We're building module lines for solar panel makers, and the slow spot is still the same: someone lifts strings of solar cells off the stringer and lays them on the glass. I want a robot arm of our own for that job, complete with the stand it sits on and a gripper for the strings. Strings are up to 1 m long, weigh under 1 kg and crack if you look at them wrong. Every second one has to be turned end for end, and each should land within 0.5 mm. The glass runs 1.1 m above the floor.

The same arm will later carry heavier tools, so rate it for 40 kg including the tool, with a reach of 2.55 m to the wrist. Assume the load's centre sits up to 150 mm ahead of the tool face and 100 mm off its axis. Tools have the ISO 9409-1-100 face with six M8. It must work all the way round itself, at 150°/s or better on the big axes and 220°/s on the wrist axes, also when those move together. On the floor it gets a patch 800 mm across, and the whole thing has to stay under 750 kg for the customers' forklifts.

The halls are dusty and get hosed down, so the robot itself needs IP67. There's 400 V three-phase, 24 V and air at 6 bar. The controller cabinet is separate and plugs in at the back. If the drives are off and somebody is pinned, a colleague must be able to free the arm by hand. We plan 1,000 a year, and I'd like hardware cost under €30,000 each without the cabinet. Processes and suppliers are up to you.

**Design reasoning**

**What 40 kg at full stretch asks of each axis**

1. **Load cases.** With the arm level, the load's centre lies 2.66 m from the shoulder: 400 N × 2.66 m = 1,060 Nm. I estimate the arm's own weight at another 2,080 Nm, so the shoulder holds about 3,140 Nm. The elbow holds about 1,060 Nm. At the wrist, 400 N at 302 mm gives 121 Nm on roll and bend, and 400 N at 100 mm gives 40 Nm on turn.

2. **Six axes on a column, not a gantry.** A gantry that serves 2.55 m all round needs legs more than 5 m apart, and the floor patch is 0.8 m. The arm's reach is 175 + 1,095 + √(175² + 1,270²) = 2,552 mm.

3. **Pedestal height follows from the glass.** With the tool pointing down, the wrist centre is 315 mm above the cup lips, so 1,415 mm above the floor. A 900 mm pedestal puts the shoulder at 1,395 mm, so the arm has its full reach right at the glass. The pedestal is a 508 × 8 mm tube between 690 mm round plates, in S235. At the shoulder's peak of 7.5 kNm, the most loaded of the eight anchors pulls 4 × 7,500 / (8 × 0.62) = 6 kN. The swinging arm's sideways force adds to that, and must be worked out before the anchors are chosen.

**Where the motors go**

4. **Three motor sizes, bought reducers.** The cost aim decides this: six motors in three sizes, and cycloidal reducers that bring their own main bearings.

| Axis | Motor × ratio × efficiency | Gives | Needs |
|---|---|---|---|
| Waist | 9.5 × 143.5 × 0.8 | 1,090 Nm | acceleration only |
| Shoulder | 24 × 171 × 0.8 | 3,280 Nm | 3,140 Nm |
| Elbow | 9.5 × 161 × 0.8 | 1,220 Nm | 1,060 Nm |
| Roll | 3.2 × 54 × 0.94 | 162 Nm | 121 Nm |
| Bend | 3.2 × 70 × 0.8 | 179 Nm | 121 Nm |
| Turn | limited by its gears | 75 Nm | 40 Nm |

   The waist's peak of 2,980 Nm turns about 700 kg·m² at full stretch, which takes 0.6 s to reach 150°/s.

5. **Wrist motors in the elbow.** Putting the bend and turn motors in the wrist moves 6.6 kg out by 1.27 m. That costs 82 of the 140 Nm the shoulder has left. They sit on the back of the elbow's gear case instead, and two concentric shafts run through the forearm.

6. **Hypoid gears in the wrist.** Plain bevels at 2:1 behind the 7:1 spur pair would give 3.2 × 7 × 2 × 0.8 = 36 Nm at the bend axis, far below 121. Hypoid sets of 10:1 do it in one step. Their pinions lie beside the forearm's axis, so a 1:1 spur pair takes each drive 51 mm out.

**Links: iron below the elbow, aluminium from there to the wrist fork**

7. **Lower arm.** A hollow ductile iron casting. If only its two narrow walls worked (7 mm thick, 85 mm high, 124 mm from the middle), the section modulus would be 143 cm³, and 7.5 kNm would give 52 MPa.

8. **Forearm, elbow and wrist fork in A356.** An iron forearm tube would weigh about 7 kg more at 1.8 m. That is 124 Nm, nearly all the shoulder's margin. Aluminium seats crush more easily, so each of the seven M8 wrist screws bears on an 18 mm spring washer: 20 kN / 191 mm² = 105 MPa.

9. **Preload in the fork.** The side cover is shimmed to stand 0.15 mm off its cheek. Its screws close that gap and spring the fork, which preloads the bend bearings.

**Eight lines through a turning waist**

10. **Hollow waist.** A motor on the axis would block the cables, and an outside loop would have to follow 360° of travel. The waist motor therefore stands 145 mm behind the axis and drives a hollow reducer by spur gears. A 36 mm bundle rises through a lined pipe with a 42 mm bore. The lines lie loose for at least 680 mm, so 180° twists them 265° per metre; they are torsion cable.

11. **±180° with a hard stop.** A fixed stop would lose its own width of travel. The stop pin swings 20° each way instead.

12. **Freeing a trapped person.** Six buttons in the rear cover each put 24 V on one brake.

**Holding a string without cracking it**

13. **Suction, not fingers.** Six 40 mm bellows cups hang from a 1,100 mm slotted aluminium bar. At 0.6 bar of vacuum they hold about 6 × 1,134 mm² × 0.06 N/mm² = 408 N against 10 N of string. An ejector makes the vacuum from the 6 bar supply. At 68 N a cup can crack a cell, so the ejector comes with a regulator that cuts the vacuum. At 0.06 bar six cups still hold 41 N, but sideways, at a friction of 0.5, only (41 − 10) × 0.5 = 15.5 N; at 150°/s and full stretch a 1 kg string pulls with 1 × 2.62² × 2.55 = 17.5 N. Holding it takes (17.5 / 0.5 + 10) / 6,804 mm² = 0.0066 N/mm², so at least 0.066 bar, and more for braking. The setting has to be found by trial at that speed.

**Making 1,000 a year**

- **Large links:** sand-cast round cores, with draft and 3 mm of stock on machined faces. Patterns cost little per piece at this volume; milling links from solid would break the cost aim.
- **Gears:** 16MnCr5, hobbed, case-hardened, then ground. The last roll mesh has no adjustment: the idler shaft is picked from five tooth-thickness classes for 0.03 mm of play.
- **Shafts:** the long ones are sawn from hardened shafting; spindle and tool flange are forged and turned in 42CrMo4, with hardened seal lands.
- **Tilt housing:** ductile iron, its drum ground and hard-chromed for the seals.
- **Thin plates, brackets, clamps:** laser-cut sheet, bent where needed.
- **Elbow hood:** injection-moulded PC-ABS. **Gaskets:** die-cut foam.
- **Bought:** motors, reducers, hypoid and bevel sets, bearings, seals, plugs, valve, ejector, cups.

**Assembly and service**

1. Weld the pedestal, grind its top and press in two guide sleeves.
2. Press the cable pipe into the bare base; join base, waist reducer and frame.
3. Feed the harness down the pipe, close the bung, plug in the rear cover, clamp from below and bolt to the pedestal.
4. Fit the waist motor, then the shoulder reducer and motor, then the lower arm.
5. Build spindle, forearm and shafts into the gear cover, join it to the elbow housing, hang the elbow and add its four motors.
6. Load the wrist through its side opening, shim its meshes, close it and screw it to the forearm.
7. Lay the outer harness; fit hood, hose and gripper.

Every motor unplugs and comes off on its own; the four in the elbow need the hood off first. The brakes are in the motors, so before the shoulder's comes off, the lower arm is laid level on a forklift's padded tine, 1 m out; for the elbow's, the forearm is. The tine carries at most 3,140 / 1 = 3.1 kN, half the robot's weight. The tool must come off before a wrist motor does. Four wrist screws stand in pockets that no straight driver reaches; they need a flat ratchet.

**Check against the brief**

- **Reach 2.55 m:** met, 2,552 mm.
- **40 kg:** to be tested. It holds on estimated masses, but the shoulder has only 4% left, so the links must be weighed.
- **Speed:** to be tested at full load; the motors turn fast enough, the shoulder's at 25 × 171 = 4,275 of 5,000 rpm. Lifting the full load at full stretch at 150°/s asks 3,140 × 2.62 / 0.8 = 10.3 kW of the 5 kW shoulder motor for a moment. Its torque curve must show 23 Nm at that speed, or a bigger motor has to go in. With all three wrist axes at 220°/s, the turn motor runs at 4,020 of its 5,000 rpm. At their single ratings of 250, 250 and 360°/s together it would overspeed to 5,780 rpm, so the controller then holds turn to 280°/s, which makes 4,900 rpm.
- **All round:** met, ±180°.
- **End for end:** met on the spot, 180° of 200°. The gripper's hose holds turn to −190° to +10° and roll to −15° to +90°; the bare arm turns ±400° on both. Turn also makes up for the waist's swing over the glass; if that passes 20°, the hose needs more slack.
- **Within 0.5 mm:** to be tested. The bevel mesh alone gives 0.02 / 40 × 500 = 0.25 mm at the string's end. The other gears' play and the links' bending come on top, and have to be summed before release.
- **1 m strings:** not met. A string spans up to 230 mm between cups and hangs over by 60 mm at each end; the backing plates are 26 mm above the cup lips and don't support it. Every cell needs a cup of its own, because a plate above the string can't carry it. Where the cups go depends on the cells' length, which I need from you. One plate as long as the string must keep it flat, at the height where the drawn-in bellows hold it; that has to be measured.
- **Glass at 1.1 m, tool face, supplies, plugs at the back:** met: wrist at 1,415 mm and shoulder at 1,395 mm; six M8 on a 100 mm circle; sockets for 400 V, 24 V and air in the rear cover.
- **Floor patch 800 mm:** met, 690 mm on the floor; higher up, the rear cover overhangs the plate by about 70 mm.
- **Under 750 kg:** met by estimate, 638 kg.
- **IP67:** to be tested. The fan and gripper units stand outside the sealed shell; a plain fan wouldn't stand the hose, so this one is bought in IP67. The waist and shoulder motors, their plugs, the junction box and the air valve have no rating set yet, and need the same.
- **Hand release:** not met. It works only while 24 V is on, and the arm must be held first, because it falls when the shoulder's brake opens. Waist, shoulder and elbow need a hand ratchet on the motor's rear end instead of a button, the elbow's behind a sealed screw cap in the hood, to turn the axis against its closed brake; its torque has to be worked out.
- **€30,000:** not costed. Sand castings, shared motor sizes and bought gear sets serve it; shimming the wrist by hand works against it. I still have to get prices for the parts.

The model that follows doesn't have the cups and plate for whole strings or the hand ratchets yet. I won't release it before both are in.

design.py (build123d, millimetres) builds the pieces and their assembly, and ends with product, the parts list, where each made piece names the folder of its shop programs. Its other words: bodies: what moves as one, the first standing still; joins: how the copies of a body hold; joints: a tree, each at 0 in the pose drawn; stops: copies that meet at the end of a range; loops: pins that close a linkage; couples: gears, screws, belts and cables; followers: pushed along until they touch; cables: drawn only; order: each copy with the way it comes from, and how far; show: about six seconds of the product at work; stands: false if it is held, hung or bolted down; mounted: what a wall, door or bench holds; pushed: stays until it is moved on; yearly: how many are made in a year; spec: the ratings, loads, sizes and flows of such a product; drives: what moves each axis; tools: tool points with their payload; tolerances: datums, sizes and fits that matter, by piece. Part 1 of 5:

FILE: design.py
"""Six-axis handling robot, 40 kg at 2.55 m, on its pedestal, with a suction bar for strings of solar cells.

Each link has its own frame: x forward, y toward the shoulder motor, z up, with the lower arm upright and the
forearm level. Across X a point is (y, z), across Y (x, z), across Z (x, y). A third number rounds that corner.
"""
import functools
import math
from typing import NamedTuple

from build123d import *


CUT = Mode.SUBTRACT
PITCH = {3: 0.5, 4: 0.7, 5: 0.8, 6: 1, 8: 1.25, 10: 1.5, 12: 1.75, 16: 2}
CLEARANCE = {3: 3.4, 4: 4.5, 5: 5.5, 6: 6.6, 8: 9, 10: 11, 12: 13.5, 16: 18.5}
HEAD = {3: 5.5, 4: 7, 5: 8.5, 6: 10, 8: 13, 10: 16, 12: 18, 16: 24}  # ISO 4762
SOCKET = {3: 2.5, 4: 3, 5: 4, 6: 5, 8: 6, 10: 8, 12: 10, 16: 14}
STOCK = 3  # on cast faces that are machined
BLIND_BOSS, BLIND_COVER = 24, 8  # a boss behind a thread in a sealed wall: its diameter, and how far it reaches past the thread
TIGHT, SLIDING, SPIGOT = 0.03, -0.04, -0.12  # on a shaft's diameter
SEAT = {15: 15.011, 17: 17.011, 25: 25.013, 30: 30.013, 40: 40.015, 70: 70.018}  # m5 under a bearing's inner ring
HOUSED, CUPPED, FLOATING = -0.015, -0.03, 0.02  # M7 round a ball bearing, N7 round a taper or needle bearing's cup, H7 round one that floats
LEAD = 0.5  # lead-in chamfer
BREAK = 0.4  # on cut edges that a hand meets
LAND_HARDNESS = 50  # HRC, where a lip seal runs on steel


# ---------------------------------------------------------------- Kinds of size

class Wrap(list):
    """An outline drawn tight round circles (u, v, radius), anticlockwise."""


def disc(d, at=(0, 0)):
    return Wrap([(*at, d / 2)])


def box(u0, u1, v0, v1, r=0):
    return [(u0, v0, r), (u1, v0, r), (u1, v1, r), (u0, v1, r)]


def oblong(w, h, r=0, at=(0, 0)):
    return box(at[0] - w / 2, at[0] + w / 2, at[1] - h / 2, at[1] + h / 2, r)


def lozenge(w, h, at):
    return [(at[0] + s * u, at[1] + s * v, 3) for s in (-1, 1) for u, v in ((w / 2, 0), ((w - h) / 2, h / 2), ((h - w) / 2, h / 2))]


def polar(r, angle, at=(0, 0)):
    return at[0] + r * math.cos(math.radians(angle)), at[1] + r * math.sin(math.radians(angle))


def circle_of(d, count, start=0, at=(0, 0), without=()):
    return [polar(d / 2, start + 360 * k / count, at) for k in range(count) if k not in without]


def corners_of(w, h, at=(0, 0)):
    return [p[:2] for p in oblong(w, h, 0, at)]


def sign(way):
    return -1 if way[0] == "-" else 1


def point(axis, h, u=0, v=0):
    return Vector({"X": (h, u, v), "Y": (u, h, v), "Z": (u, v, h)}[axis[-1]])


def toward(way):
    return point(way, sign(way))


def lie(way, h, at=(0, 0), spin=0):
    """The place of a piece whose own z points that way."""
    return Location(Plane(point(way, h, *at), point(way, 0, 1, 0), toward(way))) * Rot(0, 0, spin)


class Facing(NamedTuple):
    """An open face. In this and the next three, the tool comes from way and cuts from top down to floor."""
    way: str
    outline: list
    top: float
    floor: float


class Pocket(NamedTuple):
    way: str
    outline: list
    top: float
    floor: float
    cutter: float = 20


class Bore(NamedTuple):
    way: str
    at: tuple
    d: float
    top: float
    floor: float
    cored: float = 0  # the diameter that is open before
    lead: float = 0


class Holes(NamedTuple):
    way: str
    points: list
    d: float
    top: float
    floor: float
    kind: str = "drill"  # or flat, ream, tap
    fine: float = 0

    @property
    def pitch(self):
        return self.fine or PITCH[self.d]

    @property
    def drill(self):
        """The drill's diameter, and the depth to which it cuts full size."""
        depth = abs(self.top - self.floor)
        if self.kind == "tap":
            return self.d - self.pitch, depth + 2 * self.pitch
        return (self.d - 0.2, depth + 0.5) if self.kind == "ream" else (self.d, depth)


class Groove(NamedTuple):
    """For an O-ring of CORD, along the outline: squeezed by 23%, it fills 81%."""
    way: str
    outline: list
    top: float
    cutter: float = 3

    @property
    def floor(self):
        return self.top - sign(self.way) * 1.85


class ORing(NamedTuple):
    """Squeezed by 20% in a groove that it fills to 76%."""
    bore: float
    cord: float

    @property
    def deep(self):
        return 0.8 * self.cord

    @property
    def wide(self):
        return 1.3 * self.cord

    def in_face(self):
        """The groove's section in a face at z = 0."""
        return oblong(self.wide, self.deep, 0, ((self.bore + self.cord) / 2, self.deep / 2))

    def in_spigot(self, z):
        return box(self.bore / 2 + 0.1, self.bore / 2 + self.cord, z - self.wide / 2, z + self.wide / 2)


class Screws(NamedTuple):
    """Socket screws whose heads point that way and bear at seat; they clamp grip."""
    d: int
    length: int
    way: str
    seat: float
    grip: float
    points: list

    def under(self, depth):
        return self.seat - sign(self.way) * depth

    def clear(self):
        return Holes(self.way, self.points, CLEARANCE[self.d], self.seat, self.under(self.grip + 1))

    def tapped(self, pitches=2):
        return Holes(self.way, self.points, self.d, self.under(self.grip), self.under(self.length + pitches * PITCH[self.d]), "tap")

    def sunk(self, depth, d=0):
        return Holes(self.way, self.points, d or HEAD[self.d] + 2, self.under(-depth), self.seat, "flat")

    def own(self, way, seat, points=None):
        """The same screws, in the frame of a round piece that they hold."""
        return self._replace(way=way, seat=seat, points=points or self.points)

    def places(self, sink=0):
        return [lie(self.way, self.under(sink), p) for p in self.points]


class Teeth(NamedTuple):
    module: float
    count: int
    start: float
    end: float
    shift: float = 0
    backlash: float = 0.02  # off each ground tooth

    @property
    def tip(self):
        return self.module * (self.count + 2 + 2 * self.shift)


class Key(NamedTuple):
    """A DIN 6885 key in a shaft of that diameter."""
    shaft: float
    width: float
    height: float
    length: float
    sunk: float

    @property
    def floor(self):
        return self.shaft / 2 - self.sunk

    @property
    def roof(self):
        return self.floor + self.height + 0.3

    def slot(self, z):
        return Pocket("+X", oblong(self.width, self.length, self.width / 2, (0, z)), self.shaft / 2 + 0.5, self.floor, {5: 4, 6: 5, 8: 6, 12: 10}[self.width])


class Round(NamedTuple):
    """A turned piece along z from 0: steps (diameter, up to z) or cones (diameter, diameter, up to z)."""
    outside: list
    inside: list = ()
    teeth: Teeth = None
    keyway: Key = None
    cuts: list = ()


class Bent(NamedTuple):
    """Sheet bent about lines along y: the path (x, z) of its underside."""
    thickness: float
    radius: float
    path: list


class Saddle(NamedTuple):
    """A clamp over a split grommet, which it squeezes onto a bundle of that diameter."""
    bundle: float
    span: float
    rows: tuple = (0,)  # of screws, along the bundle

    @property
    def height(self):
        return self.bundle + 4

    @property
    def bent(self):
        leg, tip = (self.bundle + 7) / 2, self.span / 2 + 10
        return Bent(2, 2, [(-tip, 0), (-leg, 0), (-leg, self.height), (leg, self.height), (leg, 0), (tip, 0)])


class Motor(NamedTuple):
    side: float
    length: float
    flange: float
    pilot: float
    circle: float
    screw: int
    shaft: float
    reach: float
    key: float
    seal: ORing

    def screws(self, length, way, face, at):
        return Screws(self.screw, length, way, face + sign(way) * self.flange, self.flange, circle_of(self.circle, 4, 45, at))


class Reducer(NamedTuple):
    """Along z from the output face."""
    output: float
    length: float  # to the back of the second main bearing
    case: list  # (radius, z)
    back: list  # the carrier's back and bore
    bearing: tuple = (15, 13)  # the main bearings' depth and width


def distance(a, b):
    return a.module * (a.count + b.count) / 2


# ---------------------------------------------------------------- Axes and pose

PEDESTAL_HEIGHT = 900
SHOULDER = (175, 495)
ARM_LENGTH, ELBOW_OFFSET, FOREARM_LENGTH, FLANGE_REACH = 1095, 175, 1270, 135
POSE = {"waist": -33, "shoulder": 46, "elbow": -4, "roll": 0, "bend": 48, "turn": -3}
RANGE = {"waist": (-180, 180), "shoulder": (-90, 150), "elbow": (-180, 75), "roll": (-400, 400), "bend": (-125, 120), "turn": (-400, 400)}
SPEED = {"waist": 175, "shoulder": 175, "elbow": 175, "roll": 250, "bend": 250, "turn": 360}

# ---------------------------------------------------------------- Bought units

LARGE_MOTOR = Motor(180, 257, 20, 114.3, 200, 12, 32, 55, 10, ORing(125, 3))
MEDIUM_MOTOR = Motor(130, 237, 16, 110, 145, 8, 22, 45, 6, ORing(116, 2.5))
SMALL_MOTOR = Motor(80, 160, 10, 70, 90, 5, 14, 30, 0, ORing(73, 1.5))
MOTOR_PILOT, MOTOR_PIN, MOTOR_FIT = 3, 20, 0.012  # shaft ends k6
MOTOR_BEARINGS = {180: (35, 72, 17), 130: (25, 52, 15), 80: (15, 35, 11)}
SEAL_LAND = 26
PLUG_PLATE, PLUG_SPAN, PLUG_HEIGHT, PLUG_SETBACK, GLAND_SPAN = (72, 30, 6), 62, 16, 28, 30
PLUG_INSERT = [(-20, -8), (20, -8), (20, 3), (15, 8), (-20, 8)]  # the cut corner keys it
SHOULDER_INPUT = Round([(46, 53), (24, 118), (30, 138)], teeth=Teeth(1.5, 18, 118, 138))
ELBOW_INPUT = Round([(32, 43), (17, 65), (22.5, 80)], teeth=Teeth(1.25, 16, 65, 80))
# The gears of motors 1 to 3 slide onto their keyed shafts (F7); a thread-locked screw in the centre hole (DIN 332 DS) clamps each to the shoulder
HUB_FIT, SHAFT_SHOULDER = 0.03, 8
SHOULDER_INPUT_SCREW, ELBOW_INPUT_SCREW = (Screws(d, length, "+Z", gear.teeth.end, gear.teeth.end + SHAFT_SHOULDER - motor.reach, [(0, 0)])
                                           for d, length, gear, motor in ((12, 110, SHOULDER_INPUT, LARGE_MOTOR), (8, 60, ELBOW_INPUT, MEDIUM_MOTOR)))
CENTRE_HOLES = {motor: Holes("-Z", [(0, 0)], d, -motor.reach, depth - motor.reach, "tap") for motor, d, depth in ((LARGE_MOTOR, 12, 28), (MEDIUM_MOTOR, 8, 19))}
WAIST_REDUCER = Reducer(176, 98, [(122, 5), (122, 20), (101.94, 20), (101.94, 97), (101, 98)],
                        [(57, 98), (57, 82), (45, 82), (45, 60), (50, 60), (50, 50), (45, 50), (45, 30), (28.5, 30), (28.5, -4), (47, -4), (47.98, -3), (47.98, 0)], (20, 19))
SHOULDER_REDUCER = Reducer(250, 125, [(142, 5), (142, 80), (163.5, 80), (163.5, 105), (139.98, 105), (139.98, 124), (139, 125)],
                           [(105, 125), (105, 138), (24, 138), (24, 116), (16, 116), (16, 20), (0, 20), (0, -4), (79, -4), (79.98, -3), (79.98, 0)])
ELBOW_REDUCER = Reducer(172, 68, [(113, 3), (113, 73), (89.94, 73), (89.94, 102), (89, 103), (55, 103), (55, 97), (30, 97), (30, 70), (80, 70), (80, 68)],
                        [(17, 68), (17, 50), (12.5, 50), (12.5, 4), (0, 4), (0, -4), (49, -4), (49.98, -3), (49.98, 0)])
WAIST_RATIO, SHOULDER_RATIO, ELBOW_RATIO, HYPOID_RATIO = 71, 171, 161, 10
# Bearings and lip seals as bore, outside, width
ROLL_BEARING, IDLER_BEARING, WRIST_BEARING, PINION_BEARING = (70, 100, 20), (15, 35, 11), (25, 47, 15), (17, 40, 17.5)
BEND_HUB_BEARING, TURN_HUB_BEARING, TUBE_BEARING, NEEDLE_BEARING = (40, 52, 7), (25, 37, 7), (40, 62, 12), (15, 21, 16)
HEAD_BEARING, DOME_BEARING, FRONT_BEARING, REAR_BEARING = (25, 32, 20), (40, 62, 15), (30, 47, 12), (25, 42, 12)
PIPE_SEAL, ROLL_SEAL, TUBE_SEAL, TILT_SEAL, FLANGE_SEAL = (55, 72, 8), (140, 160, 12), (30, 47, 7), (120, 140, 7.5), (35, 47, 7)
WAIST_RING, SHOULDER_RING, CARRIER_RING, SIDE_RING, CORD = ORing(199, 3), ORing(275, 3), ORing(100, 3), ORing(136, 2), 2.4
WAIST_RING_AT, SHOULDER_RING_AT, SIDE_RING_AT = 28, 113, 2.5
PLUG_THREAD, PLUG_PITCH, SMALL_PLUG = 16, 1.5, (10, 1)


def port(way, points, face, depth):
    """A spot face and a fine thread for an oil plug."""
    return [Holes(way, points, 26, face + sign(way) * 20, face, "flat"), Holes(way, points, PLUG_THREAD, face, face - sign(way) * depth, "tap", PLUG_PITCH)]


def gauge_hole(way, at, face):
    """Each axis is set to its zero by a gauge whose pins enter such a hole in both of its links"""
    return Holes(way, [at], 8, face, face - sign(way) * 10, "ream")


# ---------------------------------------------------------------- Small pieces used on several links

GUARD_SIDE, GUARD_HEIGHT, GUARD_WALL = 60, 17, 2.5  # the square covers keep two milled seats clean for the calibrating level
GUARD_FLOOR, GUARD_WASHER = 10, (6.4, 12, 1.6)  # ISO 7089 M6
CLAMP_WIDTH, CLAMP_FOOT, CLAMP_EYES, BUNDLE, TRUNK = 20, 17, (4.5, 16), 27, 36
CLAMP, SHORT_CLAMP, TRUNK_CLAMP = Saddle(BUNDLE, 60, (0, 26)), Saddle(BUNDLE, 60), Saddle(TRUNK - 1, 70)
# The trunk's eight lines, which pass axis 1: diameter, and place in the bundle
LINES = {"upper power": (14, (-1.5, 0)), **{name: (d, polar((TRUNK - d) / 2, angle)) for name, d, angle in (
    ("upper resolvers", 10, 120), ("user", 9, 240), ("air", 8, 180), ("waist power", 12, -31), ("shoulder power", 12, 31), ("waist resolver", 7, -73), ("shoulder resolver", 7, 73))}}
DAMPER = [(-24, -25, 4), (24, -25, 4), (24, 10, 4), (0, 28, 4), (-24, 10, 4)]
DAMPER_HEIGHT, DAMPER_FLOOR = 40, 12
CLIP_SPAN, CLIP_FOOT, CLIP_HEIGHT, HOSE = 58, 7, 26, 34


def guard_screw(way, face, at):
    grip = GUARD_FLOOR + GUARD_WASHER[2]
    return Screws(6, 20, way, face + grip, grip, [at])


def plug_screws(way, face, places, angle):
    grip = PLUG_PLATE[2]
    return Screws(4, 12, way, face + sign(way) * grip, grip, [p for at in places for p in circle_of(PLUG_SPAN, 2, angle, at)])


def clamp_screws(saddle, way, face, at, angle, length=12):
    grip, place = saddle.bent.thickness, lie(way, face, at, angle)
    feet = [(place * Pos(s * saddle.span / 2, row)).position for row in saddle.rows for s in (1, -1)]
    return Screws(6, length, way, face + sign(way) * grip, grip, [(p.dot(point(way, 0, 1, 0)), p.dot(point(way, 0, 0, 1))) for p in feet])


# ---------------------------------------------------------------- Pedestal and base (z = 0 under the feet)

PLATE_D, TOP_PLATE, FOOT_PLATE, COLUMN_D, COLUMN_WALL = 690, 29.6, 20, 508, 8  # the top is ground flat after welding
COLUMN_LENGTH = PEDESTAL_HEIGHT - TOP_PLATE - FOOT_PLATE
TOP_OPENING, FOOT_OPENING = 200, 440
FEET = (0, 120, 240)
FOOT = [(165, -74, 0), (275, -42, 6), (275, 42, 6), (165, 74, 0)]
BASE_UNDERSIDE, BASE_TOP, BASE_BACK, BOX_TOP = 10, 160, -283, 190
BASE_DRUM = [(0, BASE_UNDERSIDE), (213, BASE_UNDERSIDE), (211, 100, 8), (195, 130, 6), (104, 136, 10), (96, BASE_TOP + STOCK), (0, BASE_TOP + STOCK)]
RIB_ANGLES, RIB_TOP = range(-120, 121, 24), 143
BASE_GUARD = (-245, 95)
KNOB_AT, KNOB_FACE = (76, 114), 193.5
KNOB_HOLE = Holes("+X", [KNOB_AT], 8, KNOB_FACE, 166, "tap")
WASHER = (17, 30, 3)  # ISO 7089 M16
BASE_BOLTS = Screws(16, 65, "+Z", 40, 40, [polar(r, a) for a in FEET for r in (218, 250)])
SLEEVES, SLEEVE_SEAT, SLEEVE_SUNK = BASE_BOLTS.points[2::2], 25, 5  # two guide sleeves place the robot on its pedestal
GUIDE_SLEEVE = Round([(SLEEVE_SEAT + TIGHT, SLEEVE_SUNK), (SLEEVE_SEAT + SLIDING, 13)], [(17, 13)])
CARRIER_SPIGOT, CARRIER_DOWEL, DRAIN_ANGLE, DRAIN_RADIUS = 96, polar(76, 15), 195, 41
DRAIN_AT = polar(DRAIN_RADIUS, DRAIN_ANGLE)
WAIST_CARRIER_SCREWS = Screws(12, 45, "-Z", 135, 25, circle_of(124, 12))
BOTTOM_PLATE_D, BOTTOM_PLATE = 350, 3
BOTTOM_SCREWS = Screws(6, 12, "-Z", 9, BOTTOM_PLATE, circle_of(332, 12, 15))
BOTTOM_GROOVE = Groove("-Z", disc(310 + CORD), BOTTOM_SCREWS.under(BOTTOM_PLATE))
BASE_COVER_SCREWS = Screws(6, 20, "-X", BASE_BACK - 8, 8, corners_of(316, 130, (0, 100)))
BASE_GUARD_SCREWS = guard_screw("+Z", BOX_TOP, BASE_GUARD)
EARTH_SCREW = Screws(5, 8, "-X", BASE_BACK - 1, 1, [(152.5, 100)])
PIPE_AT, PIPE_PRESS = 130, 0.07  # s6 in the base's H7: this fit alone holds the pipe and keeps the waist's oil in
CABLE_PIPE = Round([(66, 5), (55 + PIPE_PRESS, 30), (54.95, 167)], [(48, 167)])
LINER_COLLAR = 4  # a liner from each end keeps the lines off the steel
PIPE_LINER = Round([(54, LINER_COLLAR), (CABLE_PIPE.inside[0][0] + 0.1, 86)], [(50, 44, 3), (44, 42, 8), (42, 86)])
BASE_CLAMP = ("-Z", 104, (-110, 0), 90)  # it hangs under the drum's roof, and keeps twist and pull from the plugs
BASE_CLAMP_SCREWS = clamp_screws(TRUNK_CLAMP, *BASE_CLAMP)
ACCESSORY_HOLES = Holes("+Z", corners_of(50, 276, (-245, 0)), 8, BOX_TOP, BOX_TOP - 16, "tap")
SLEEVE_SEATS = [Bore("+Z", at, SLEEVE_SEAT, 0, -SLEEVE_SUNK, lead=LEAD) for at in SLEEVES]
SLEEVE_HOLES = Holes("-Z", SLEEVES, SLEEVE_SEAT, 0, 10, "ream")
TOP_PLATE_CUTS = [Holes("+Z", BASE_BOLTS.points, 16, 0, -TOP_PLATE - 5, "tap"),
                  Holes("+Z", [polar(305, a + b) for a in (60, 180, 300) for b in (-24, -8, 8, 24)], 10, 0, -16, "tap")]
FOOT_PLATE_CUTS = [Holes("+Z", circle_of(620, 8), 22, FOOT_PLATE, -1)]  # for M20 floor anchors
BASE_CUTS = [
    *[Facing("-Z", disc(108, polar(232, a)), -STOCK, 0) for a in FEET],
    Bore("-Z", (0, 0), BOTTOM_PLATE_D + 2, 9, 12, 296), BOTTOM_GROOVE, BOTTOM_SCREWS.tapped(), SLEEVE_HOLES,
    Pocket("-Z", oblong(38, 106, 11, BASE_CLAMP[2]), BASE_CLAMP[1] - STOCK, BASE_CLAMP[1]), BASE_CLAMP_SCREWS.tapped(),
    WAIST_CARRIER_SCREWS.sunk(6), WAIST_CARRIER_SCREWS.clear(), Bore("-Z", (0, 0), 70, 130, 135, 44),
    Holes("-Z", [DRAIN_AT], 18, 129, WAIST_CARRIER_SCREWS.seat, "flat"), Holes("-Z", [DRAIN_AT], SMALL_PLUG[0], WAIST_CARRIER_SCREWS.seat, BASE_TOP - 2, "tap", SMALL_PLUG[1]),
    Bore("+Z", (0, 0), 204, BASE_TOP + STOCK, BASE_TOP, 46), Bore("+Z", (0, 0), CARRIER_SPIGOT, BASE_TOP, BASE_TOP - 5, 46, 1), Bore("+Z", (0, 0), 55, BASE_TOP - 5, 133, 46, LEAD),
    Holes("+Z", [CARRIER_DOWEL], 8, BASE_TOP, BASE_TOP - 12, "ream"), gauge_hole("+Z", (168, 0), RIB_TOP),
    Pocket("+Z", oblong(86, 86, 11, BASE_GUARD), BOX_TOP + STOCK, BOX_TOP), BASE_GUARD_SCREWS.tapped(4),
    Holes("+Z", BASE_BOLTS.points, 32, 44, 37, "flat"), Holes("+Z", BASE_BOLTS.points, CLEARANCE[16], 37, -1),
    Holes("+Z", [polar(168, a) for a in RIB_ANGLES if a % 120], 8, RIB_TOP, RIB_TOP - 12, "tap"),
    ACCESSORY_HOLES,
    Facing("-X", box(-178, 178, 8, 192), BASE_BACK - STOCK - 1, BASE_BACK), BASE_COVER_SCREWS.tapped(), EARTH_SCREW.tapped()]

COVER_BACK, COVER_FLOOR, BATTERY_SEAT, BOARD_SEAT = -365, -357, -349, -343
BASE_COVER = [(-146, 27, 6), (146, 27, 6), (146, 48, 6), (166, 48, 6), (166, 152, 6), (146, 152, 6), (146, 183, 3),
              (-146, 183, 3), (-146, 152, 6), (-166, 152, 6), (-166, 48, 6), (-146, 48, 6)]
POWER_SOCKET, ROUND_SOCKETS, BASE_AIR, DRAIN_PORT = (72, 76), [(-26, 76), (-72, 76)], (-130, 76), (-104, 59)
SOCKET_THREAD = 25
BOARD, BOARD_SIZE, BOARD_HOLES, BOARD_AT, BATTERY_AT, STANDOFF = 1.6, (170, 60), (160, 50), (-52, 132), (88, 135), 15
# The buttons are soldered into the board and pass through plain holes; a collar nut draws each one's sealing shoulder onto its seat
BUTTON_THREAD, BUTTON_PITCH, BUTTON_RISE, BUTTON_HOLE, BUTTON_SEAT = (12, 0.75), 24, 12, 12.5, -359
BUTTON_PIN, PIN_HOLE, PIN_SPAN = (1, 3.2), 1.3, 5.08  # a pin's diameter and length
BUTTON_PAD = (BOARD_AT[0], BOARD_AT[1] + BUTTON_RISE)
BUTTONS = [(BUTTON_PAD[0] + BUTTON_PITCH * (2.5 - k), BUTTON_PAD[1]) for k in range(6)]
UPPER_BOARD = BOARD_SEAT + BOARD + STANDOFF
BOARD_SCREWS = Screws(3, 25, "+X", UPPER_BOARD + BOARD, STANDOFF + 2 * BOARD, corners_of(*BOARD_HOLES, BOARD_AT))
BATTERY_SPAN, POWER_HOLES = 72, (103, 32)  # bulkhead housing of size 16 B
BATTERY_SCREWS = Screws(4, 10, "+X", BATTERY_SEAT + 3, 3, circle_of(BATTERY_SPAN, 2, 0, BATTERY_AT))
POWER_SCREWS = Screws(4, 12, "-X", COVER_BACK - 4, 4, corners_of(*POWER_HOLES, POWER_SOCKET))
COVER_LAND = [(148, 27.5, 8), (148, 47.5, 6), (165.5, 47.5, 8), (165.5, 152.5, 8), (149.5, 152.5, 6), (149.5, 176.5, 8)]  # inside the screws, outside the earth screw
COVER_GROOVE = Groove("+X", COVER_LAND + [(-y, z, r) for y, z, r in COVER_LAND[::-1]], BASE_BACK)
BASE_COVER_CUTS = [
    Facing("+X", box(-175, 175, 18, 193), BASE_BACK + STOCK, BASE_BACK), COVER_GROOVE, Holes("+X", BUTTONS, 18, COVER_FLOOR, BUTTON_SEAT, "flat"),
    *[cut for s in (BOARD_SCREWS, BATTERY_SCREWS) for cut in (Holes("+X", s.points, 10, s.under(s.grip - STOCK), s.under(s.grip), "flat"), s.tapped())],
    Pocket("-X", oblong(172, 50, 11, BUTTON_PAD), COVER_BACK - STOCK, COVER_BACK), Holes("-X", BUTTONS, BUTTON_HOLE, COVER_BACK, COVER_FLOOR + 1),
    Holes("-X", [DRAIN_PORT], SMALL_PLUG[0], COVER_BACK, COVER_FLOOR + 3, "tap", SMALL_PLUG[1]),
    Pocket("-X", box(-160, 160, 34, 120, 11), COVER_BACK - STOCK, COVER_BACK), Pocket("-X", oblong(86, 36, 7, POWER_SOCKET), COVER_BACK, COVER_FLOOR + 1, 12),
    Holes("-X", ROUND_SOCKETS, SOCKET_THREAD, COVER_BACK, COVER_FLOOR + 4, "tap", 1.5), Holes("-X", [BASE_AIR], 16, COVER_BACK, COVER_FLOOR + 4, "tap", 1.5),
    POWER_SCREWS.tapped(), BASE_COVER_SCREWS.sunk(3), BASE_COVER_SCREWS.clear()]

# ---------------------------------------------------------------- Frame (turns about z)

FRAME_UNDERSIDE, FRAME_ROOF, FRAME_SIDE, FRAME_FACE = 180, 285, -47, 38
WAIST_MOTOR_FACE, SHOULDER_MOTOR_FACE, SHOULDER_OUTPUT = 308, 66, -115
CENTRE_GEAR_SCREWS = Screws(6, 20, "+Z", 272, 10, circle_of(92, 6))
CENTRE_TEETH, WAIST_TEETH = Teeth(2, 97, 0, 18, backlash=0.04), Teeth(2, 48, 0, 22, backlash=0.04)
CENTRE_GEAR_AT, WAIST_PINION_AT = 262, 260
CENTRE_GEAR = Round([(CENTRE_TEETH.tip, 18)], [(70, 10), (160, 18)], CENTRE_TEETH, cuts=[CENTRE_GEAR_SCREWS.own("+Z", 10).clear()])
WAIST_PINION = Round([(WAIST_TEETH.tip, 22), (42, 40)], [(MEDIUM_MOTOR.shaft + HUB_FIT, 40)], WAIST_TEETH, Key(22, 6, 6, 32, 3.5))
PINION_WASHER, PINION_OVERHANG = (8.4, 28, 3), WAIST_MOTOR_FACE - MEDIUM_MOTOR.reach - WAIST_PINION_AT
PINION_SCREW = Screws(8, 18, "-Z", -PINION_WASHER[2], PINION_WASHER[2] + PINION_OVERHANG, [(0, 0)])
WAIST_MOTOR_AT = (-distance(CENTRE_TEETH, WAIST_TEETH), 0)
FRAME_DRUM = [(0, FRAME_UNDERSIDE - STOCK), (138, FRAME_UNDERSIDE - STOCK), (143, 195, 10), (143, 288, 32), (0, 300)]
FRAME_WEB = Wrap([(-60, 280, 12), (126, 234, 12), (212, 272, 16), (*SHOULDER, 183), (20, 440, 82)])
LIFTING_EYE = [(-24, 520, 6), (140, 600, 6), (140, 670, 6), (-12, 662, 32)]
EYE_HOLE = [(-2, 578, 5), (52, 644, 5), (2, 644, 18)]
FRONT_STOP = [(92, 266, 8), (178, 256, 8), (179, 323, 6), (92, 343, 6)]
REAR_STOP = [(-64, 280, 6), (-36, 280, 6), (-32, 352, 10), (40, 390, 6), (24, 412, 6), (-60, 366, 8)]
# The rear stop's knee stands back, so that the arm's flank passes over it while the damper gives: y and outline
KNEE_RELIEF = [(-108, box(-78, -20, 300, 400, 6)), (-78, box(-78, -32, 330, 400, 6))]
CABLE_CHAMBER = box(-40, 40, 300, 384, 16)
# The lines leave the chamber through a stuffing box: its plate squeezes the bung by a sixth, so that it grips and seals each line
BUNG_AT, BUNG_D, BUNG_LENGTH, BUNG_SPREAD, BUNG_MOUTH = (0, 348), 64, 18, 1.3, 52
BUNG_SEAT, GLAND_PLATE = Bore("+Y", BUNG_AT, BUNG_D, 58, 43, BUNG_MOUTH, 1), (78, 4)
GLAND_SCREWS = Screws(5, 16, "+Y", BUNG_SEAT.top + GLAND_PLATE[1], GLAND_PLATE[1], corners_of(62, 62, BUNG_AT))
WEB_HOLLOW = [(-44, 303, 14), (176, 303, 6), (176, 319, 6), (104, 333, 40), (52, 368, 40), (14, 422, 40), (-2, 490, 10), (-30, 484, 14), (-48, 440, 40)]
STOP_PIVOT, STOP_DROP, STOP_SWING, STOP_AXLE = (175, 262), 109, 20, (12, 60)
AXLE_SCREW = Screws(10, STOP_AXLE[1] + 16, "+X", 206, STOP_AXLE[1], [(0, STOP_PIVOT[1])])
STOP_PIN = Round([(40, 62), (40, 32, 74), (32, 127)], cuts=[Holes("+X", [(0, STOP_DROP)], STOP_AXLE[0] + 0.2, 16, -17)])
STOP_SLOT = (33, 50)
WAIST_CASE_SCREWS = Screws(8, 35, "-Z", FRAME_UNDERSIDE - 15, 15, circle_of(226, 16, 11.25))
WAIST_MOTOR_SCREWS = MEDIUM_MOTOR.screws(30, "+Z", WAIST_MOTOR_FACE, WAIST_MOTOR_AT)
SHOULDER_CASE_CIRCLE = (304, 18, 10)
SHOULDER_CASE_SCREWS = Screws(12, 45, "-Y", -35, 25, circle_of(*SHOULDER_CASE_CIRCLE, SHOULDER))
SHOULDER_MOTOR_SCREWS = LARGE_MOTOR.screws(40, "+Y", SHOULDER_MOTOR_FACE, SHOULDER)
FRAME_CLAMP = ("-Y", -146, (48, 258), 145)
FRAME_CLAMP_SCREWS = clamp_screws(CLAMP, *FRAME_CLAMP)
SHOULDER_PLUGS, WAIST_PLUG, WAIST_PLUG_FACE = circle_of(220, 2, 90, SHOULDER), (0, 252), 141
WAIST_FILLER, FILLER_FACE = (-63, 72), 301
OIL_LEVEL = 268  # the oil reaches the level plug over a weir, so that both gears dip
WAIST_PLUG_SCREWS = plug_screws("+Y", MEDIUM_MOTOR.side / 2, [(WAIST_MOTOR_AT[0], WAIST_MOTOR_FACE + MEDIUM_MOTOR.length - PLUG_SETBACK)], 0)
SHOULDER_PLUG_SCREWS = plug_screws("-X", SHOULDER[0] - LARGE_MOTOR.side / 2, [(SHOULDER_MOTOR_FACE + LARGE_MOTOR.length - PLUG_SETBACK, SHOULDER[1])], 90)
DRUM_SCREW = Screws(6, 10, "-Y", -136, 0, [(10, 196)])
CABLE_GUIDE, GUIDE_SPAN = Bent(2, 2, [(384, 84), (400, 84), (400, 0), (432, 0)]), (-42, 22)  # up the frame's z; it holds the harness down where it leaves the frame
GUIDE_SCREWS = Screws(6, 10, "+Y", FRAME_FACE + CABLE_GUIDE.thickness, CABLE_GUIDE.thickness, [(-28, 420), (8, 420)])
FRAME_BOSS = (72, 630)
FRAME_GAUGE = gauge_hole("+Z", (SHOULDER[0], -10), 690)
FRAME_CUTS = [
    Bore("-Z", (0, 0), 290, FRAME_UNDERSIDE - STOCK, FRAME_UNDERSIDE, 196), Bore("-Z", (0, 0), 204, FRAME_UNDERSIDE, 216, 196, 1), WAIST_CASE_SCREWS.tapped(),
    Bore("-Z", (0, 0), 58, FRAME_ROOF, 302, 48), Bore("-Z", (0, 0), PIPE_SEAL[1], FRAME_ROOF, FRAME_ROOF + PIPE_SEAL[2], 58, LEAD),
    Pocket("-Z", oblong(*STOP_SLOT, 16, (STOP_PIVOT[0], 0)), 228, 292),
    Bore("-Y", SHOULDER, 330, FRAME_SIDE, -10, 270), Bore("-Y", SHOULDER, 280, -10, 12, 226, 1), SHOULDER_CASE_SCREWS.tapped(),
    Facing("-Y", disc(116, FRAME_CLAMP[2]), FRAME_CLAMP[1] - STOCK, FRAME_CLAMP[1]), FRAME_CLAMP_SCREWS.tapped(),
    Bore("+Y", SHOULDER, 276, SHOULDER_MOTOR_FACE + STOCK, SHOULDER_MOTOR_FACE, 104), Bore("+Y", SHOULDER, LARGE_MOTOR.pilot, SHOULDER_MOTOR_FACE, 48, 104, 1),
    SHOULDER_MOTOR_SCREWS.tapped(), *port("+Y", SHOULDER_PLUGS, SHOULDER_MOTOR_FACE - 1, 34), *port("+Y", [WAIST_PLUG], WAIST_PLUG_FACE, 19),
    Holes("+Y", [(0, 205)], 24, 144, 132, "flat"), gauge_hole("+Y", (0, 205), 132), FRAME_GAUGE, Holes("+Y", [FRAME_BOSS], 8, 62, 46, "tap"),
    Pocket("+Y", oblong(106, 92, 11, BUNG_AT), BUNG_SEAT.top + STOCK, BUNG_SEAT.top), BUNG_SEAT, GLAND_SCREWS.tapped(),
    GUIDE_SCREWS.tapped(), DRUM_SCREW.sunk(8, 22), DRUM_SCREW.tapped(),
    Pocket("+Z", box(-226, -79, -80, 80, 11), WAIST_MOTOR_FACE + 5, WAIST_MOTOR_FACE), Bore("+Z", WAIST_MOTOR_AT, MEDIUM_MOTOR.pilot, WAIST_MOTOR_FACE, 288, 100, 1),
    WAIST_MOTOR_SCREWS.tapped(), *port("+Z", [WAIST_FILLER], FILLER_FACE, 23),
    Holes("+X", AXLE_SCREW.points, 22, 240, AXLE_SCREW.under(0.5), "flat"),  # the screw seats on its shoulder, not its head
    Holes("+X", AXLE_SCREW.points, STOP_AXLE[0], AXLE_SCREW.seat, AXLE_SCREW.under(AXLE_SCREW.grip), "flat"), AXLE_SCREW.tapped(1.5)]

FAN_SIDE, FAN_DEPTH, FAN_HOLES, FAN_HEIGHT, SHROUD_FACE = 120, 38, 105, 425, 100
VENT, VENT_PITCH, VENT_RINGS = 10, 12.5, 4  # too small for a finger
SHROUD_HEIGHT, SHROUD_DEPTH, SHROUD_SPAN = 136, 115, 80  # the legs are as deep as the brake allows
SHROUD = Bent(2, 2, [(s * MEDIUM_MOTOR.side / 2, -z) for s, z in ((-1, SHROUD_DEPTH), (-1, 0), (1, 0), (1, SHROUD_DEPTH))])
FAN_AT = (WAIST_MOTOR_AT[0], FAN_HEIGHT)
FAN_SCREWS = Screws(4, 50, "+Y", SHROUD_FACE + FAN_DEPTH + 4, FAN_DEPTH + 4, corners_of(FAN_HOLES, FAN_HOLES, FAN_AT))
SHROUD_SCREWS = Screws(5, 8, "-X", WAIST_MOTOR_AT[0] - MEDIUM_MOTOR.side / 2 - 2, 2, circle_of(SHROUD_SPAN, 2, 90, (28, FAN_HEIGHT)))

# ---------------------------------------------------------------- Lower arm (origin on axis 2)

ARM_PARTING, ELBOW_OUTPUT = -170, -165
ELBOW_AT = (0, ARM_LENGTH)
ARM_PLAN = Wrap([(0, 0, 139), (*ELBOW_AT, 100)])
# z, half width, half width of the broad faces, then y of: the outer face, both ends of the narrow face, the inner face
ARM_ROWS = [(-145, 144, 90, -228, -197, -103, -76), (300, 128, 80, -229, -197, -103, -76), (780, 111, 69, -262, -232, -155, -131),
            (1015, 103, 64, -262, -232, -155, -131), (1200, 96, 60, -244, -214, -155, -131)]
ARM_CORE_ROWS = [(48, 126, 82, -220, -194, -184, -176), (150, 123, 80, -220, -194, -184, -176), (205, 122, 79, -221, -194, -140, -122),
                 (256, 121, 78, -221, -194, -140, -122), (305, 120, 77, -221, -193, -108, -85), (780, 103, 66, -254, -228, -159, -139),
                 (890, 99, 64, -254, -228, -166, -152), (960, 96, 62, -254, -228, -196, -180), (1000, 94, 61, -254, -228, -216, -208),
                 (1050, 92, 60, -250, -226, -216, -208)]
SHOULDER_RIM, ELBOW_RIM = -174, -205
OVALS, OVAL = (460, 705), (62, 86, 24)
OVAL_LEAN = math.degrees(math.atan2(ARM_ROWS[1][6] - ARM_ROWS[2][6], ARM_ROWS[2][0] - ARM_ROWS[1][0]))
ARM_WINDOWS = [[(-68, 82, 14), (0, 68, 90), (68, 82, 14), (68, 118, 14), (0, 134, 90), (-68, 118, 14)], box(-27, 27, 205, 440, 26),
               [(-72, 1044, 10), (-40, 1008, 40), (40, 1008, 40), (72, 1044, 10), (30, 1068, 40), (-30, 1068, 40)]]
SHOULDER_SCREWS = Screws(12, 65, "-Y", -160, 45, circle_of(220, 24, 7.5, without=(1, 2, 3, 8, 9, 10)))
ELBOW_CIRCLE = circle_of(150, 21, 90, without=(7, 14))
ELBOW_SCREWS = Screws(10, 45, "-Y", -195, 30, [(x, z + ARM_LENGTH) for x, z in ELBOW_CIRCLE])
SHOULDER_DAMPER_SEAT, ELBOW_DAMPER_SEAT = -114, -139
SHOULDER_DAMPERS, ELBOW_DAMPERS = (71, 109), (-72, -108)
SHOULDER_DAMPER_SCREWS = Screws(6, 20, "+Y", SHOULDER_DAMPER_SEAT + DAMPER_FLOOR, DAMPER_FLOOR, [polar(200, a) for a in SHOULDER_DAMPERS])
ELBOW_DAMPER_SCREWS = Screws(6, 20, "+Y", ELBOW_DAMPER_SEAT + DAMPER_FLOOR, DAMPER_FLOOR, [polar(160, a, ELBOW_AT) for a in ELBOW_DAMPERS])
ARM_CLAMPS = [("-Y", -233, (0, 160), 0), ("-Y", -266, (0, 962), 145)]
LOW_CLAMP_SCREWS, HIGH_CLAMP_SCREWS = (clamp_screws(CLAMP, *clamp) for clamp in ARM_CLAMPS)
ARM_BOSSES = [(210, -233), (510, -248), (825, -264)]  # z, y of each pair
ARM_GUARD, ARM_GUARD_FACE = (-156, 325), 130
ARM_GUARD_SCREWS = guard_screw("+X", ARM_GUARD_FACE, ARM_GUARD)
ARM_CUTS = [
    Bore("+Y", (0, 0), 284, SHOULDER_OUTPUT + STOCK, SHOULDER_OUTPUT, 150), Bore("+Y", (0, 0), 160, SHOULDER_OUTPUT, SHOULDER_OUTPUT - 8, 150, 1),
    Bore("+Y", ELBOW_AT, 232, ELBOW_OUTPUT + STOCK, ELBOW_OUTPUT, 90), Bore("+Y", ELBOW_AT, 100, ELBOW_OUTPUT, ELBOW_OUTPUT - 8, 90, 1),
    SHOULDER_DAMPER_SCREWS.tapped(), ELBOW_DAMPER_SCREWS.tapped(),
    SHOULDER_SCREWS.sunk(17), SHOULDER_SCREWS.clear(), ELBOW_SCREWS._replace(points=[p for p in ELBOW_SCREWS.points if p[1] < ARM_LENGTH - 20]).sunk(64),
    ELBOW_SCREWS.sunk(12), ELBOW_SCREWS.clear(), LOW_CLAMP_SCREWS.tapped(5), HIGH_CLAMP_SCREWS.tapped(5),
    *[Holes("-Y", [(-55, z), (55, z)], 8, y, y + 18, "tap") for z, y in ARM_BOSSES],
    Pocket("+X", oblong(84, 84, 11, ARM_GUARD), ARM_GUARD_FACE + 4, ARM_GUARD_FACE), ARM_GUARD_SCREWS.tapped(4),
    gauge_hole("+Y", (0, 235), -62), gauge_hole("+Z", (0, -185), ARM_LENGTH + 100)]

# ---------------------------------------------------------------- Elbow (origin on axis 3) and its gears

HOUSING_SIDE, SIDE_SEAM, FRONT_SEAM, MOTOR_WALL, GEAR_FLOOR, GEAR_SEAM, NOSE_END = -92, -60, 105, 90, 114, 176, 330
ROLL_AT, ELBOW_MOTOR_FACE = (0, ELBOW_OFFSET), -62
ELBOW_MOTOR_SCREWS = MEDIUM_MOTOR.screws(30, "+Y", ELBOW_MOTOR_FACE, (0, 0))
ROLL_KEY_AT, IDLER_KEY_AT = 30, 71
ROLL_KEY, IDLER_KEY, TUBE_KEY, ROD_KEY, PINION_KEY = Key(65, 12, 8, 22, 5), Key(20, 6, 6, 18, 3.5), Key(30, 6, 4, 20, 2.5), Key(15, 5, 5, 16, 3), Key(17, 5, 5, 16, 3)
ROLL_TEETH, IDLER_TEETH, WHEEL_TEETH = Teeth(2, 90, 0, 22, -0.4), Teeth(2, 12, 99, 125, 0.4, 0.01), Teeth(1.25, 108, 10, 24, -0.3)
BEND_TEETH, TURN_TEETH = Teeth(1.25, 105, 0, 12, -0.3), Teeth(1.25, 60, 33, 43, -0.3)
ROLL_GEAR_AT, IDLER_SHAFT_AT, IDLER_WHEEL_AT, BEND_GEAR_AT, TURN_GEAR_AT, PINIONS_AT = 204, 103, 162, 154, 107, 98
ROLL_GEAR = Round([(ROLL_TEETH.tip, 22), (80, 28)], [(65, 28)], ROLL_TEETH, ROLL_KEY)
IDLER_SHAFT = Round([(SEAT[15], 11), (19, 59), (20 + TIGHT, 83), (25, 86), (20, 99), (IDLER_TEETH.tip, 125), (19, 130), (SEAT[15], 141)],
                    teeth=IDLER_TEETH, cuts=[IDLER_KEY.slot(IDLER_KEY_AT)])
IDLER_WHEEL = Round([(38, 10), (WHEEL_TEETH.tip, 24)], [(20, 24)], WHEEL_TEETH, IDLER_KEY)
# Both long shafts are pressed into their gears as far as a lip, and keyed
TUBE_BORE, ROD_BORE, TUBE_LIP, ROD_LIP = 29.99, 14.99, 24, 12.5
BEND_GEAR = Round([(BEND_TEETH.tip, 12), (44, 36), (SEAT[40], 43)], [(TUBE_LIP, 2), (TUBE_BORE, 43)], BEND_TEETH, TUBE_KEY)
TURN_GEAR = Round([(SEAT[25], 7), (28, 33), (TURN_TEETH.tip, 43)], [(ROD_LIP, 15), (ROD_BORE, 43)], TURN_TEETH, ROD_KEY)
END_FLOAT = 0.5  # behind a floating bearing
PINION_PIN = (4, 24)


def motor_pinion(sleeve, start, end):
    """A sleeve of that length on a wrist motor's shaft, with teeth ahead of it from start to end."""
    teeth, seat = Teeth(1.25, 15, start, end, 0.3), MOTOR_WALL + SMALL_MOTOR.reach - PINIONS_AT
    return Round([(HEAD_BEARING[0], sleeve), (16, start), (teeth.tip, end)], teeth=teeth,
                 cuts=[Holes("-Z", [(0, 0)], SMALL_MOTOR.shaft, 0, seat + 0.5, "ream"), Holes("+X", [(0, MOTOR_WALL + MOTOR_PIN - PINIONS_AT)], PINION_PIN[0], 13, -14, "ream")])


ROLL_PINION, BEND_PINION, TURN_PINION = motor_pinion(60, 73, 89), motor_pinion(42, 55, 69), motor_pinion(28, 41, 53)
IDLER_ANGLE = 15
IDLER_AT = polar(distance(ROLL_TEETH, IDLER_TEETH), IDLER_ANGLE, ROLL_AT)
# Nothing is set by hand in the last mesh of axis 4: both seats are bored in one set-up of the gear cover, their distance is measured, and the
# idler shaft is picked from these classes of tooth thickness for 0.03 of play. Run-out and the step between classes leave 0.013 to 0.047
IDLER_CLASSES = (-0.02, -0.01, 0, 0.01, 0.02)
ROLL_MOTOR_AT = polar(distance(WHEEL_TEETH, ROLL_PINION.teeth), 50, IDLER_AT)
BEND_MOTOR_AT = polar(distance(BEND_TEETH, BEND_PINION.teeth), 55, ROLL_AT)
TURN_MOTOR_AT = polar(distance(TURN_TEETH, TURN_PINION.teeth), -30, ROLL_AT)
WRIST_MOTORS_AT = [ROLL_MOTOR_AT, BEND_MOTOR_AT, TURN_MOTOR_AT]
# The two long pinions run in a needle bearing close behind their teeth: its place, and where it ends
TOWERS, TOWER_D, TOWER_LIP = [(ROLL_MOTOR_AT, 157), (BEND_MOTOR_AT, 139)], 46, 3
WRIST_MOTOR_SCREWS = Screws(5, 18, "-X", MOTOR_WALL - SMALL_MOTOR.flange, SMALL_MOTOR.flange, [p for at in WRIST_MOTORS_AT for p in circle_of(SMALL_MOTOR.circle, 4, 45, at)])


def elbow_side(top, bottom):
    """The elbow seen along axis 3; it runs on past the front seam."""
    return [(170, bottom, 0), (170, top - 7, 0), (0, top, 900), (-122, top - 3, 48), (-181, 195, 60), (-181, 90, 45), (-152, 52, 40), (-98, bottom, 45)]


def gear_case(left, shoulder=245):
    return [(-62, 328, 14), (left, shoulder, 30), (left, 102, 40), (-66, 38, 30), (42, 36, 30), (213, 130, 30), (213, 289, 10), (188, 315, 10)]


def gear_room(left):
    return [(left, 128, 20), (left, 222, 20), (-50, 281, 20), (20, 291, 20), (168, 285, 14), (180, 245, 20), (180, 165, 20), (102, 108, 20), (18, 67, 20), (-50, 77, 20)]


GEAR_GROOVE = Groove("+X", [(-103.5, 126, 24), (-103.5, 224, 24), (-52.5, 285, 24), (20, 295.5, 24), (171.5, 289.5, 18), (184.5, 245.5, 24),
                            (184.5, 163, 24), (104.5, 104, 24), (18.5, 62.5, 24), (-52, 73, 24)], GEAR_SEAM)
HOUSING_FRONT = [(HOUSING_SIDE, 150, 0), (HOUSING_SIDE, -97, 20), (SIDE_SEAM, -128, 20), (190, -113, 20), (213, -100, 16), (213, 170, 0)]
HOOD_WALL, HOOD_SIDE, HOOD_BULGE, HOOD_LEDGE, HOOD_BACK = 3, 213, 249, 197, -181
HOUSING_SPAN, BACK_LEDGE, HOOD_WASHER = (332, -128), (110, 178), (5.3, 10, 1)  # a nylon washer seals each screw
HOOD_GRIP = HOOD_WALL + HOOD_WASHER[2]
HOOD_SCREWS = Screws(5, 16, "+Y", HOOD_LEDGE + HOOD_GRIP, HOOD_GRIP, [(95, z) for z in (268, 176, 72, -66)])
HOOD_BACK_SCREWS = Screws(5, 16, "-X", HOOD_BACK - HOOD_WASHER[2], HOOD_GRIP, [(-48, 122), (-48, 166)])
# Two gaskets, glued to the housing and to each other, run all round under the hood's rim; on its ledges the hood squeezes them by 37%
GASKET, GASKET_WIDTH, HOOD_GAP = 4, 10, 2.5
FRONT_GASKET = [(SIDE_SEAM + GASKET, -127.8), (190, -113, 20), (213, -100, 16), (213, 289, 10), (188, 315, 10), (SIDE_SEAM + GASKET, 327.8),
                (SIDE_SEAM + GASKET, 318), (104, 313.5, 20), (187, 308, 6), (197.5, 298, 6), (197.5, -86, 6), (182, -103, 6), (SIDE_SEAM + GASKET, -118)]
GEAR_COVER_SCREWS = Screws(8, 35, "+X", 196, 20, [(-112, 228), (-112, 122), (-60, 295), (20, 305), (110, 300), (193, 269), (192, 154), (110, 95), (22, 53), (-60, 63)])
GEAR_DOWELS, DOWEL = [(-112, 175), (196, 212)], (8, 24)

DIAMOND_WIDTH, DIAMOND_LAND, DIAMOND_PLAY, DIAMOND_PRESS = 6, 1.2, 0.03, 0.02  # the second pin of each pair is relieved, so that the holes' distance may be 0.1 off
ELBOW_CASE_SCREWS = Screws(8, 45, "-Y", HOUSING_SIDE - 30, 30, circle_of(206, 16, 11.25))
PANEL_AT, PANEL, PANEL_FACE, PANEL_THICKNESS = (69, -26), (156, 74), 150, 4
PANEL_SCREWS = Screws(5, 14, "+X", PANEL_FACE + PANEL_THICKNESS, PANEL_THICKNESS, corners_of(140, 58, PANEL_AT))
PANEL_GROOVE, CASE_GROOVE = Groove("+X", oblong(140, 60, 20, PANEL_AT), PANEL_FACE), Groove("-Y", disc(187 + CORD), HOUSING_SIDE)
GLAND_AT, ELBOW_AIR, ELBOW_SOCKET, GLAND_THREAD = (30, -26), (76, -26), (112, -26), 36
HOUSING_BOSSES = [(-65, 270), (65, 270), (-65, 190)]
HOUSING_MARK = (0, 150)
DAMPER_LUG = [*[(*polar(r, a), 6) for r, a in ((178, 59), (122, 59), (124, 38), (122, 16), (176, 16))],
              (172, 108, 6), (152, 108, 6), (152, 82, 6), (136, 74, 8), (106, 110, 10), (108, 132, 6), (146, 132, 6), (146, 153, 6)]  # a bow, with a rib behind each face
GUSSETS = [(-88, -66, 150), (98, -130, 40), (306, -100, 100)]  # z, and how far each reaches back along the side wall and out along the front wall
ELBOW_PLUG_SCREWS = plug_screws("-X", -MEDIUM_MOTOR.side / 2, [(ELBOW_MOTOR_FACE + MEDIUM_MOTOR.length - PLUG_SETBACK, 0)], 90)
WRIST_PLUG_SCREWS = plug_screws("-X", MOTOR_WALL - SMALL_MOTOR.length, WRIST_MOTORS_AT, 0)
BLOCK_AT, BLOCK = (134, 68), (72, 66, 30)  # where the two trunk cables are plugged to the four motors' leads
BLOCK_SCREWS = Screws(5, 40, "-X", FRONT_SEAM - BLOCK[2], BLOCK[2], [(BLOCK_AT[0] + s * 18, BLOCK_AT[1] - 12) for s in (-1, 1)])
REDUCER_PORTS, REDUCER_PORT_AT, REDUCER_PORT_FACE = (-22.5, 157.5), 22, 109  # filler and drain in the elbow reducer's case
DRESS_FACE = 216
DRESS = Bent(5, 5, [(163, 0), (366, 0), (366, -85)])  # along the elbow's z, then over its top
DRESS_SPAN = (112, 305)
DRESS_SCREWS = Screws(8, 18, "+Y", DRESS_FACE + DRESS.thickness, DRESS.thickness, [(130, 175), (130, 265)])
JUNCTION_AT, VALVE_AT, DRESS_CLIP_AT, JUNCTION_SPAN, VALVE_SPAN = (222, 244), (156, 248), (290, 324), 120, 36
DRESS_OUT = DRESS_FACE + DRESS.thickness
JUNCTION_SCREWS = Screws(4, 55, "+Y", DRESS_OUT + 50, 50, circle_of(JUNCTION_SPAN, 2, 45, JUNCTION_AT))
VALVE_SCREWS = Screws(4, 30, "+Y", DRESS_OUT + 26, 26, circle_of(VALVE_SPAN, 2, 90, VALVE_AT))
DRESS_CLIP_SCREWS = Screws(5, 12, "+Y", DRESS_OUT + CLIP_FOOT, CLIP_FOOT, circle_of(CLIP_SPAN, 2, 90, DRESS_CLIP_AT))
HOUSING_CUTS = [
    Facing("+X", box(-128, 215, 34, 330), GEAR_SEAM + STOCK, GEAR_SEAM), GEAR_GROOVE, GEAR_COVER_SCREWS.tapped(),
    Holes("+X", GEAR_DOWELS, DOWEL[0], GEAR_SEAM, GEAR_SEAM - 12, "ream"),
    Bore("+X", IDLER_AT, IDLER_BEARING[1] + FLOATING, GEAR_FLOOR, IDLER_SHAFT_AT - END_FLOAT, lead=LEAD),
    Bore("+X", ROLL_AT, TURN_HUB_BEARING[1] + FLOATING, GEAR_FLOOR, TURN_GEAR_AT - END_FLOAT, lead=LEAD),
    Holes("+X", [IDLER_AT], 28, IDLER_SHAFT_AT, IDLER_SHAFT_AT - 2, "flat"), Holes("+X", [ROLL_AT], 32, TURN_GEAR_AT, TURN_GEAR_AT - 2, "flat"),
    *[Holes("+X", [at], 28, x + TOWER_LIP, MOTOR_WALL - STOCK - 1, "flat") for at, x in (*TOWERS, (TURN_MOTOR_AT, GEAR_FLOOR))],
    Pocket("+X", oblong(180, 98, 11, PANEL_AT), PANEL_FACE + STOCK, PANEL_FACE), PANEL_GROOVE, PANEL_SCREWS.tapped(),
    Bore("-Y", (0, 0), 230, HOUSING_SIDE - STOCK, HOUSING_SIDE, 170), Bore("-Y", (0, 0), 180, HOUSING_SIDE, SIDE_SEAM, 170, 1), CASE_GROOVE, ELBOW_CASE_SCREWS.tapped(),
    Holes("-Y", HOUSING_BOSSES, 8, HOUSING_SIDE - 4, HOUSING_SIDE + 14, "tap"), gauge_hole("-Y", HOUSING_MARK, HOUSING_SIDE - 2), BLOCK_SCREWS.tapped(),
    *[Pocket("-X", oblong(88, 88, 11, at), MOTOR_WALL - STOCK, MOTOR_WALL) for at in WRIST_MOTORS_AT],
    *[Bore("-X", at, SMALL_MOTOR.pilot, MOTOR_WALL, MOTOR_WALL + 4, 28, LEAD) for at in WRIST_MOTORS_AT], WRIST_MOTOR_SCREWS.tapped(), HOOD_BACK_SCREWS.tapped(),
    *[Bore("-X", at, HEAD_BEARING[1] + CUPPED, MOTOR_WALL + 4, x, 28, LEAD) for at, x in TOWERS],
    Facing("+Y", box(100, 146, 160, 280), DRESS_FACE + STOCK, DRESS_FACE), DRESS_SCREWS.tapped(), HOOD_SCREWS.tapped()]

ROLL_BEARINGS_AT, IDLER_BEARINGS_AT = (232, 289), (IDLER_SHAFT_AT, 233)
IDLER_FLOOR, NOSE_FLOOR = IDLER_BEARINGS_AT[1] + IDLER_BEARING[2], 305
NOSE = [(0, 198), (116, 198), (104, 245, 30), (100, 260, 60), (84.5, NOSE_END + STOCK), (0, NOSE_END + STOCK)]
GEAR_PLUGS, GEAR_PLUG_FACE, COVER_HOLE = [(74, 280), (140, 276)], 232, (-35, 302)
BRACKET_FACE, BRACKET_THICKNESS = 264, 6
HARNESS_BRACKET = [(-82, -4, 4), (26, -4, 4), (26, 46, 6), (4, 71, 6), (-82, 71, 4)]
SPARE_HOLES = [(-47, 62), (-50, 45), (-55, 30), (-44, 7)]
BRACKET_SCREWS = Screws(6, 16, "+X", BRACKET_FACE + BRACKET_THICKNESS, BRACKET_THICKNESS, [(-32, 60), (-6, 60)])
BRACKET_CLAMP = ("-X", BRACKET_FACE, (-62, 33), 90)
BRACKET_CLAMP_SCREWS = clamp_screws(SHORT_CLAMP, *BRACKET_CLAMP, 8)
GEAR_COVER_CUTS = [
    Facing("-X", box(-128, 215, 34, 330), GEAR_SEAM - STOCK, GEAR_SEAM), Holes("-X", GEAR_DOWELS, DOWEL[0], GEAR_SEAM, GEAR_SEAM + 13, "ream"),
    Bore("-X", ROLL_AT, 90, 229, 292, 82), Bore("-X", ROLL_AT, ROLL_BEARING[1] + CUPPED, 230, ROLL_BEARINGS_AT[0] + ROLL_BEARING[2], 90, 1),
    Bore("-X", IDLER_AT, IDLER_BEARING[1] + HOUSED, 230, IDLER_FLOOR, lead=LEAD), Holes("-X", [IDLER_AT], 28, IDLER_FLOOR, IDLER_FLOOR + 1.5, "flat"),
    Facing("+X", disc(176, ROLL_AT), NOSE_END + STOCK, NOSE_END), Bore("+X", ROLL_AT, ROLL_SEAL[1], NOSE_END, NOSE_END - ROLL_SEAL[2], 134, 1),
    Bore("+X", ROLL_AT, 144, 318, NOSE_FLOOR, 82), Bore("+X", ROLL_AT, ROLL_BEARING[1] + CUPPED, NOSE_FLOOR, ROLL_BEARINGS_AT[1], 82, 1),
    GEAR_COVER_SCREWS.sunk(50, 22), GEAR_COVER_SCREWS.clear(), Holes("+X", [COVER_HOLE], 22, 246, 196, "flat"), Holes("+X", [COVER_HOLE], 8, 196, GEAR_SEAM + 5, "tap"),
    *port("+X", GEAR_PLUGS, GEAR_PLUG_FACE, 36), BRACKET_SCREWS.tapped(), gauge_hole("+X", (140, ELBOW_OFFSET), 253)]

# ---------------------------------------------------------------- Forearm (origin on axis 4, above axis 3)

SPINDLE_AT, FOREARM_ROOT, WRIST_SEAM = 190, 331, -193
FOREARM_END = FOREARM_LENGTH + WRIST_SEAM
BEND_SUN_AT = FOREARM_END - TUBE_BEARING[2]
FOREARM_SCREWS = Screws(8, 35, "-X", FOREARM_ROOT - 16, 16, circle_of(118, 12, 15))
ROOT_GROOVES = [Groove("-X", disc(bore + CORD), FOREARM_ROOT) for bore in (99, 130)]  # inside and outside the screws
ROLL_NUT, FLANGE_NUT = (60, 2, 80, 11), (20, 1, 32, 6)  # KM12 and KM4: thread, pitch, outside, width
SPINDLE = Round([(60, 18), (65 + TIGHT, 43), (SEAT[70], 119), (80, 125), (139.95, 141), (92 + SPIGOT, 146)],
                [(BEND_HUB_BEARING[1] + FLOATING, BEND_HUB_BEARING[2] + END_FLOAT), (44, 139), (TUBE_SEAL[1], 146)],
                cuts=[FOREARM_SCREWS.own("+Z", 141).clear(), ROLL_KEY.slot(ROLL_KEY_AT)])
TUBE_SEALS_AT = (FOREARM_END - 22, SPINDLE_AT + SPINDLE.inside[1][1])
FOREARM_TUBE = [(0, FOREARM_ROOT - STOCK), (85.5, FOREARM_ROOT - STOCK), (80, 362, 12), (62, 384, 20), (51, 1030), (0, 1030)]
FOREARM_BORE = [(43, 270), (43, 362), (53, 392), (44, 1010), (44, 1040), (19, 1050), (19, 1130)]
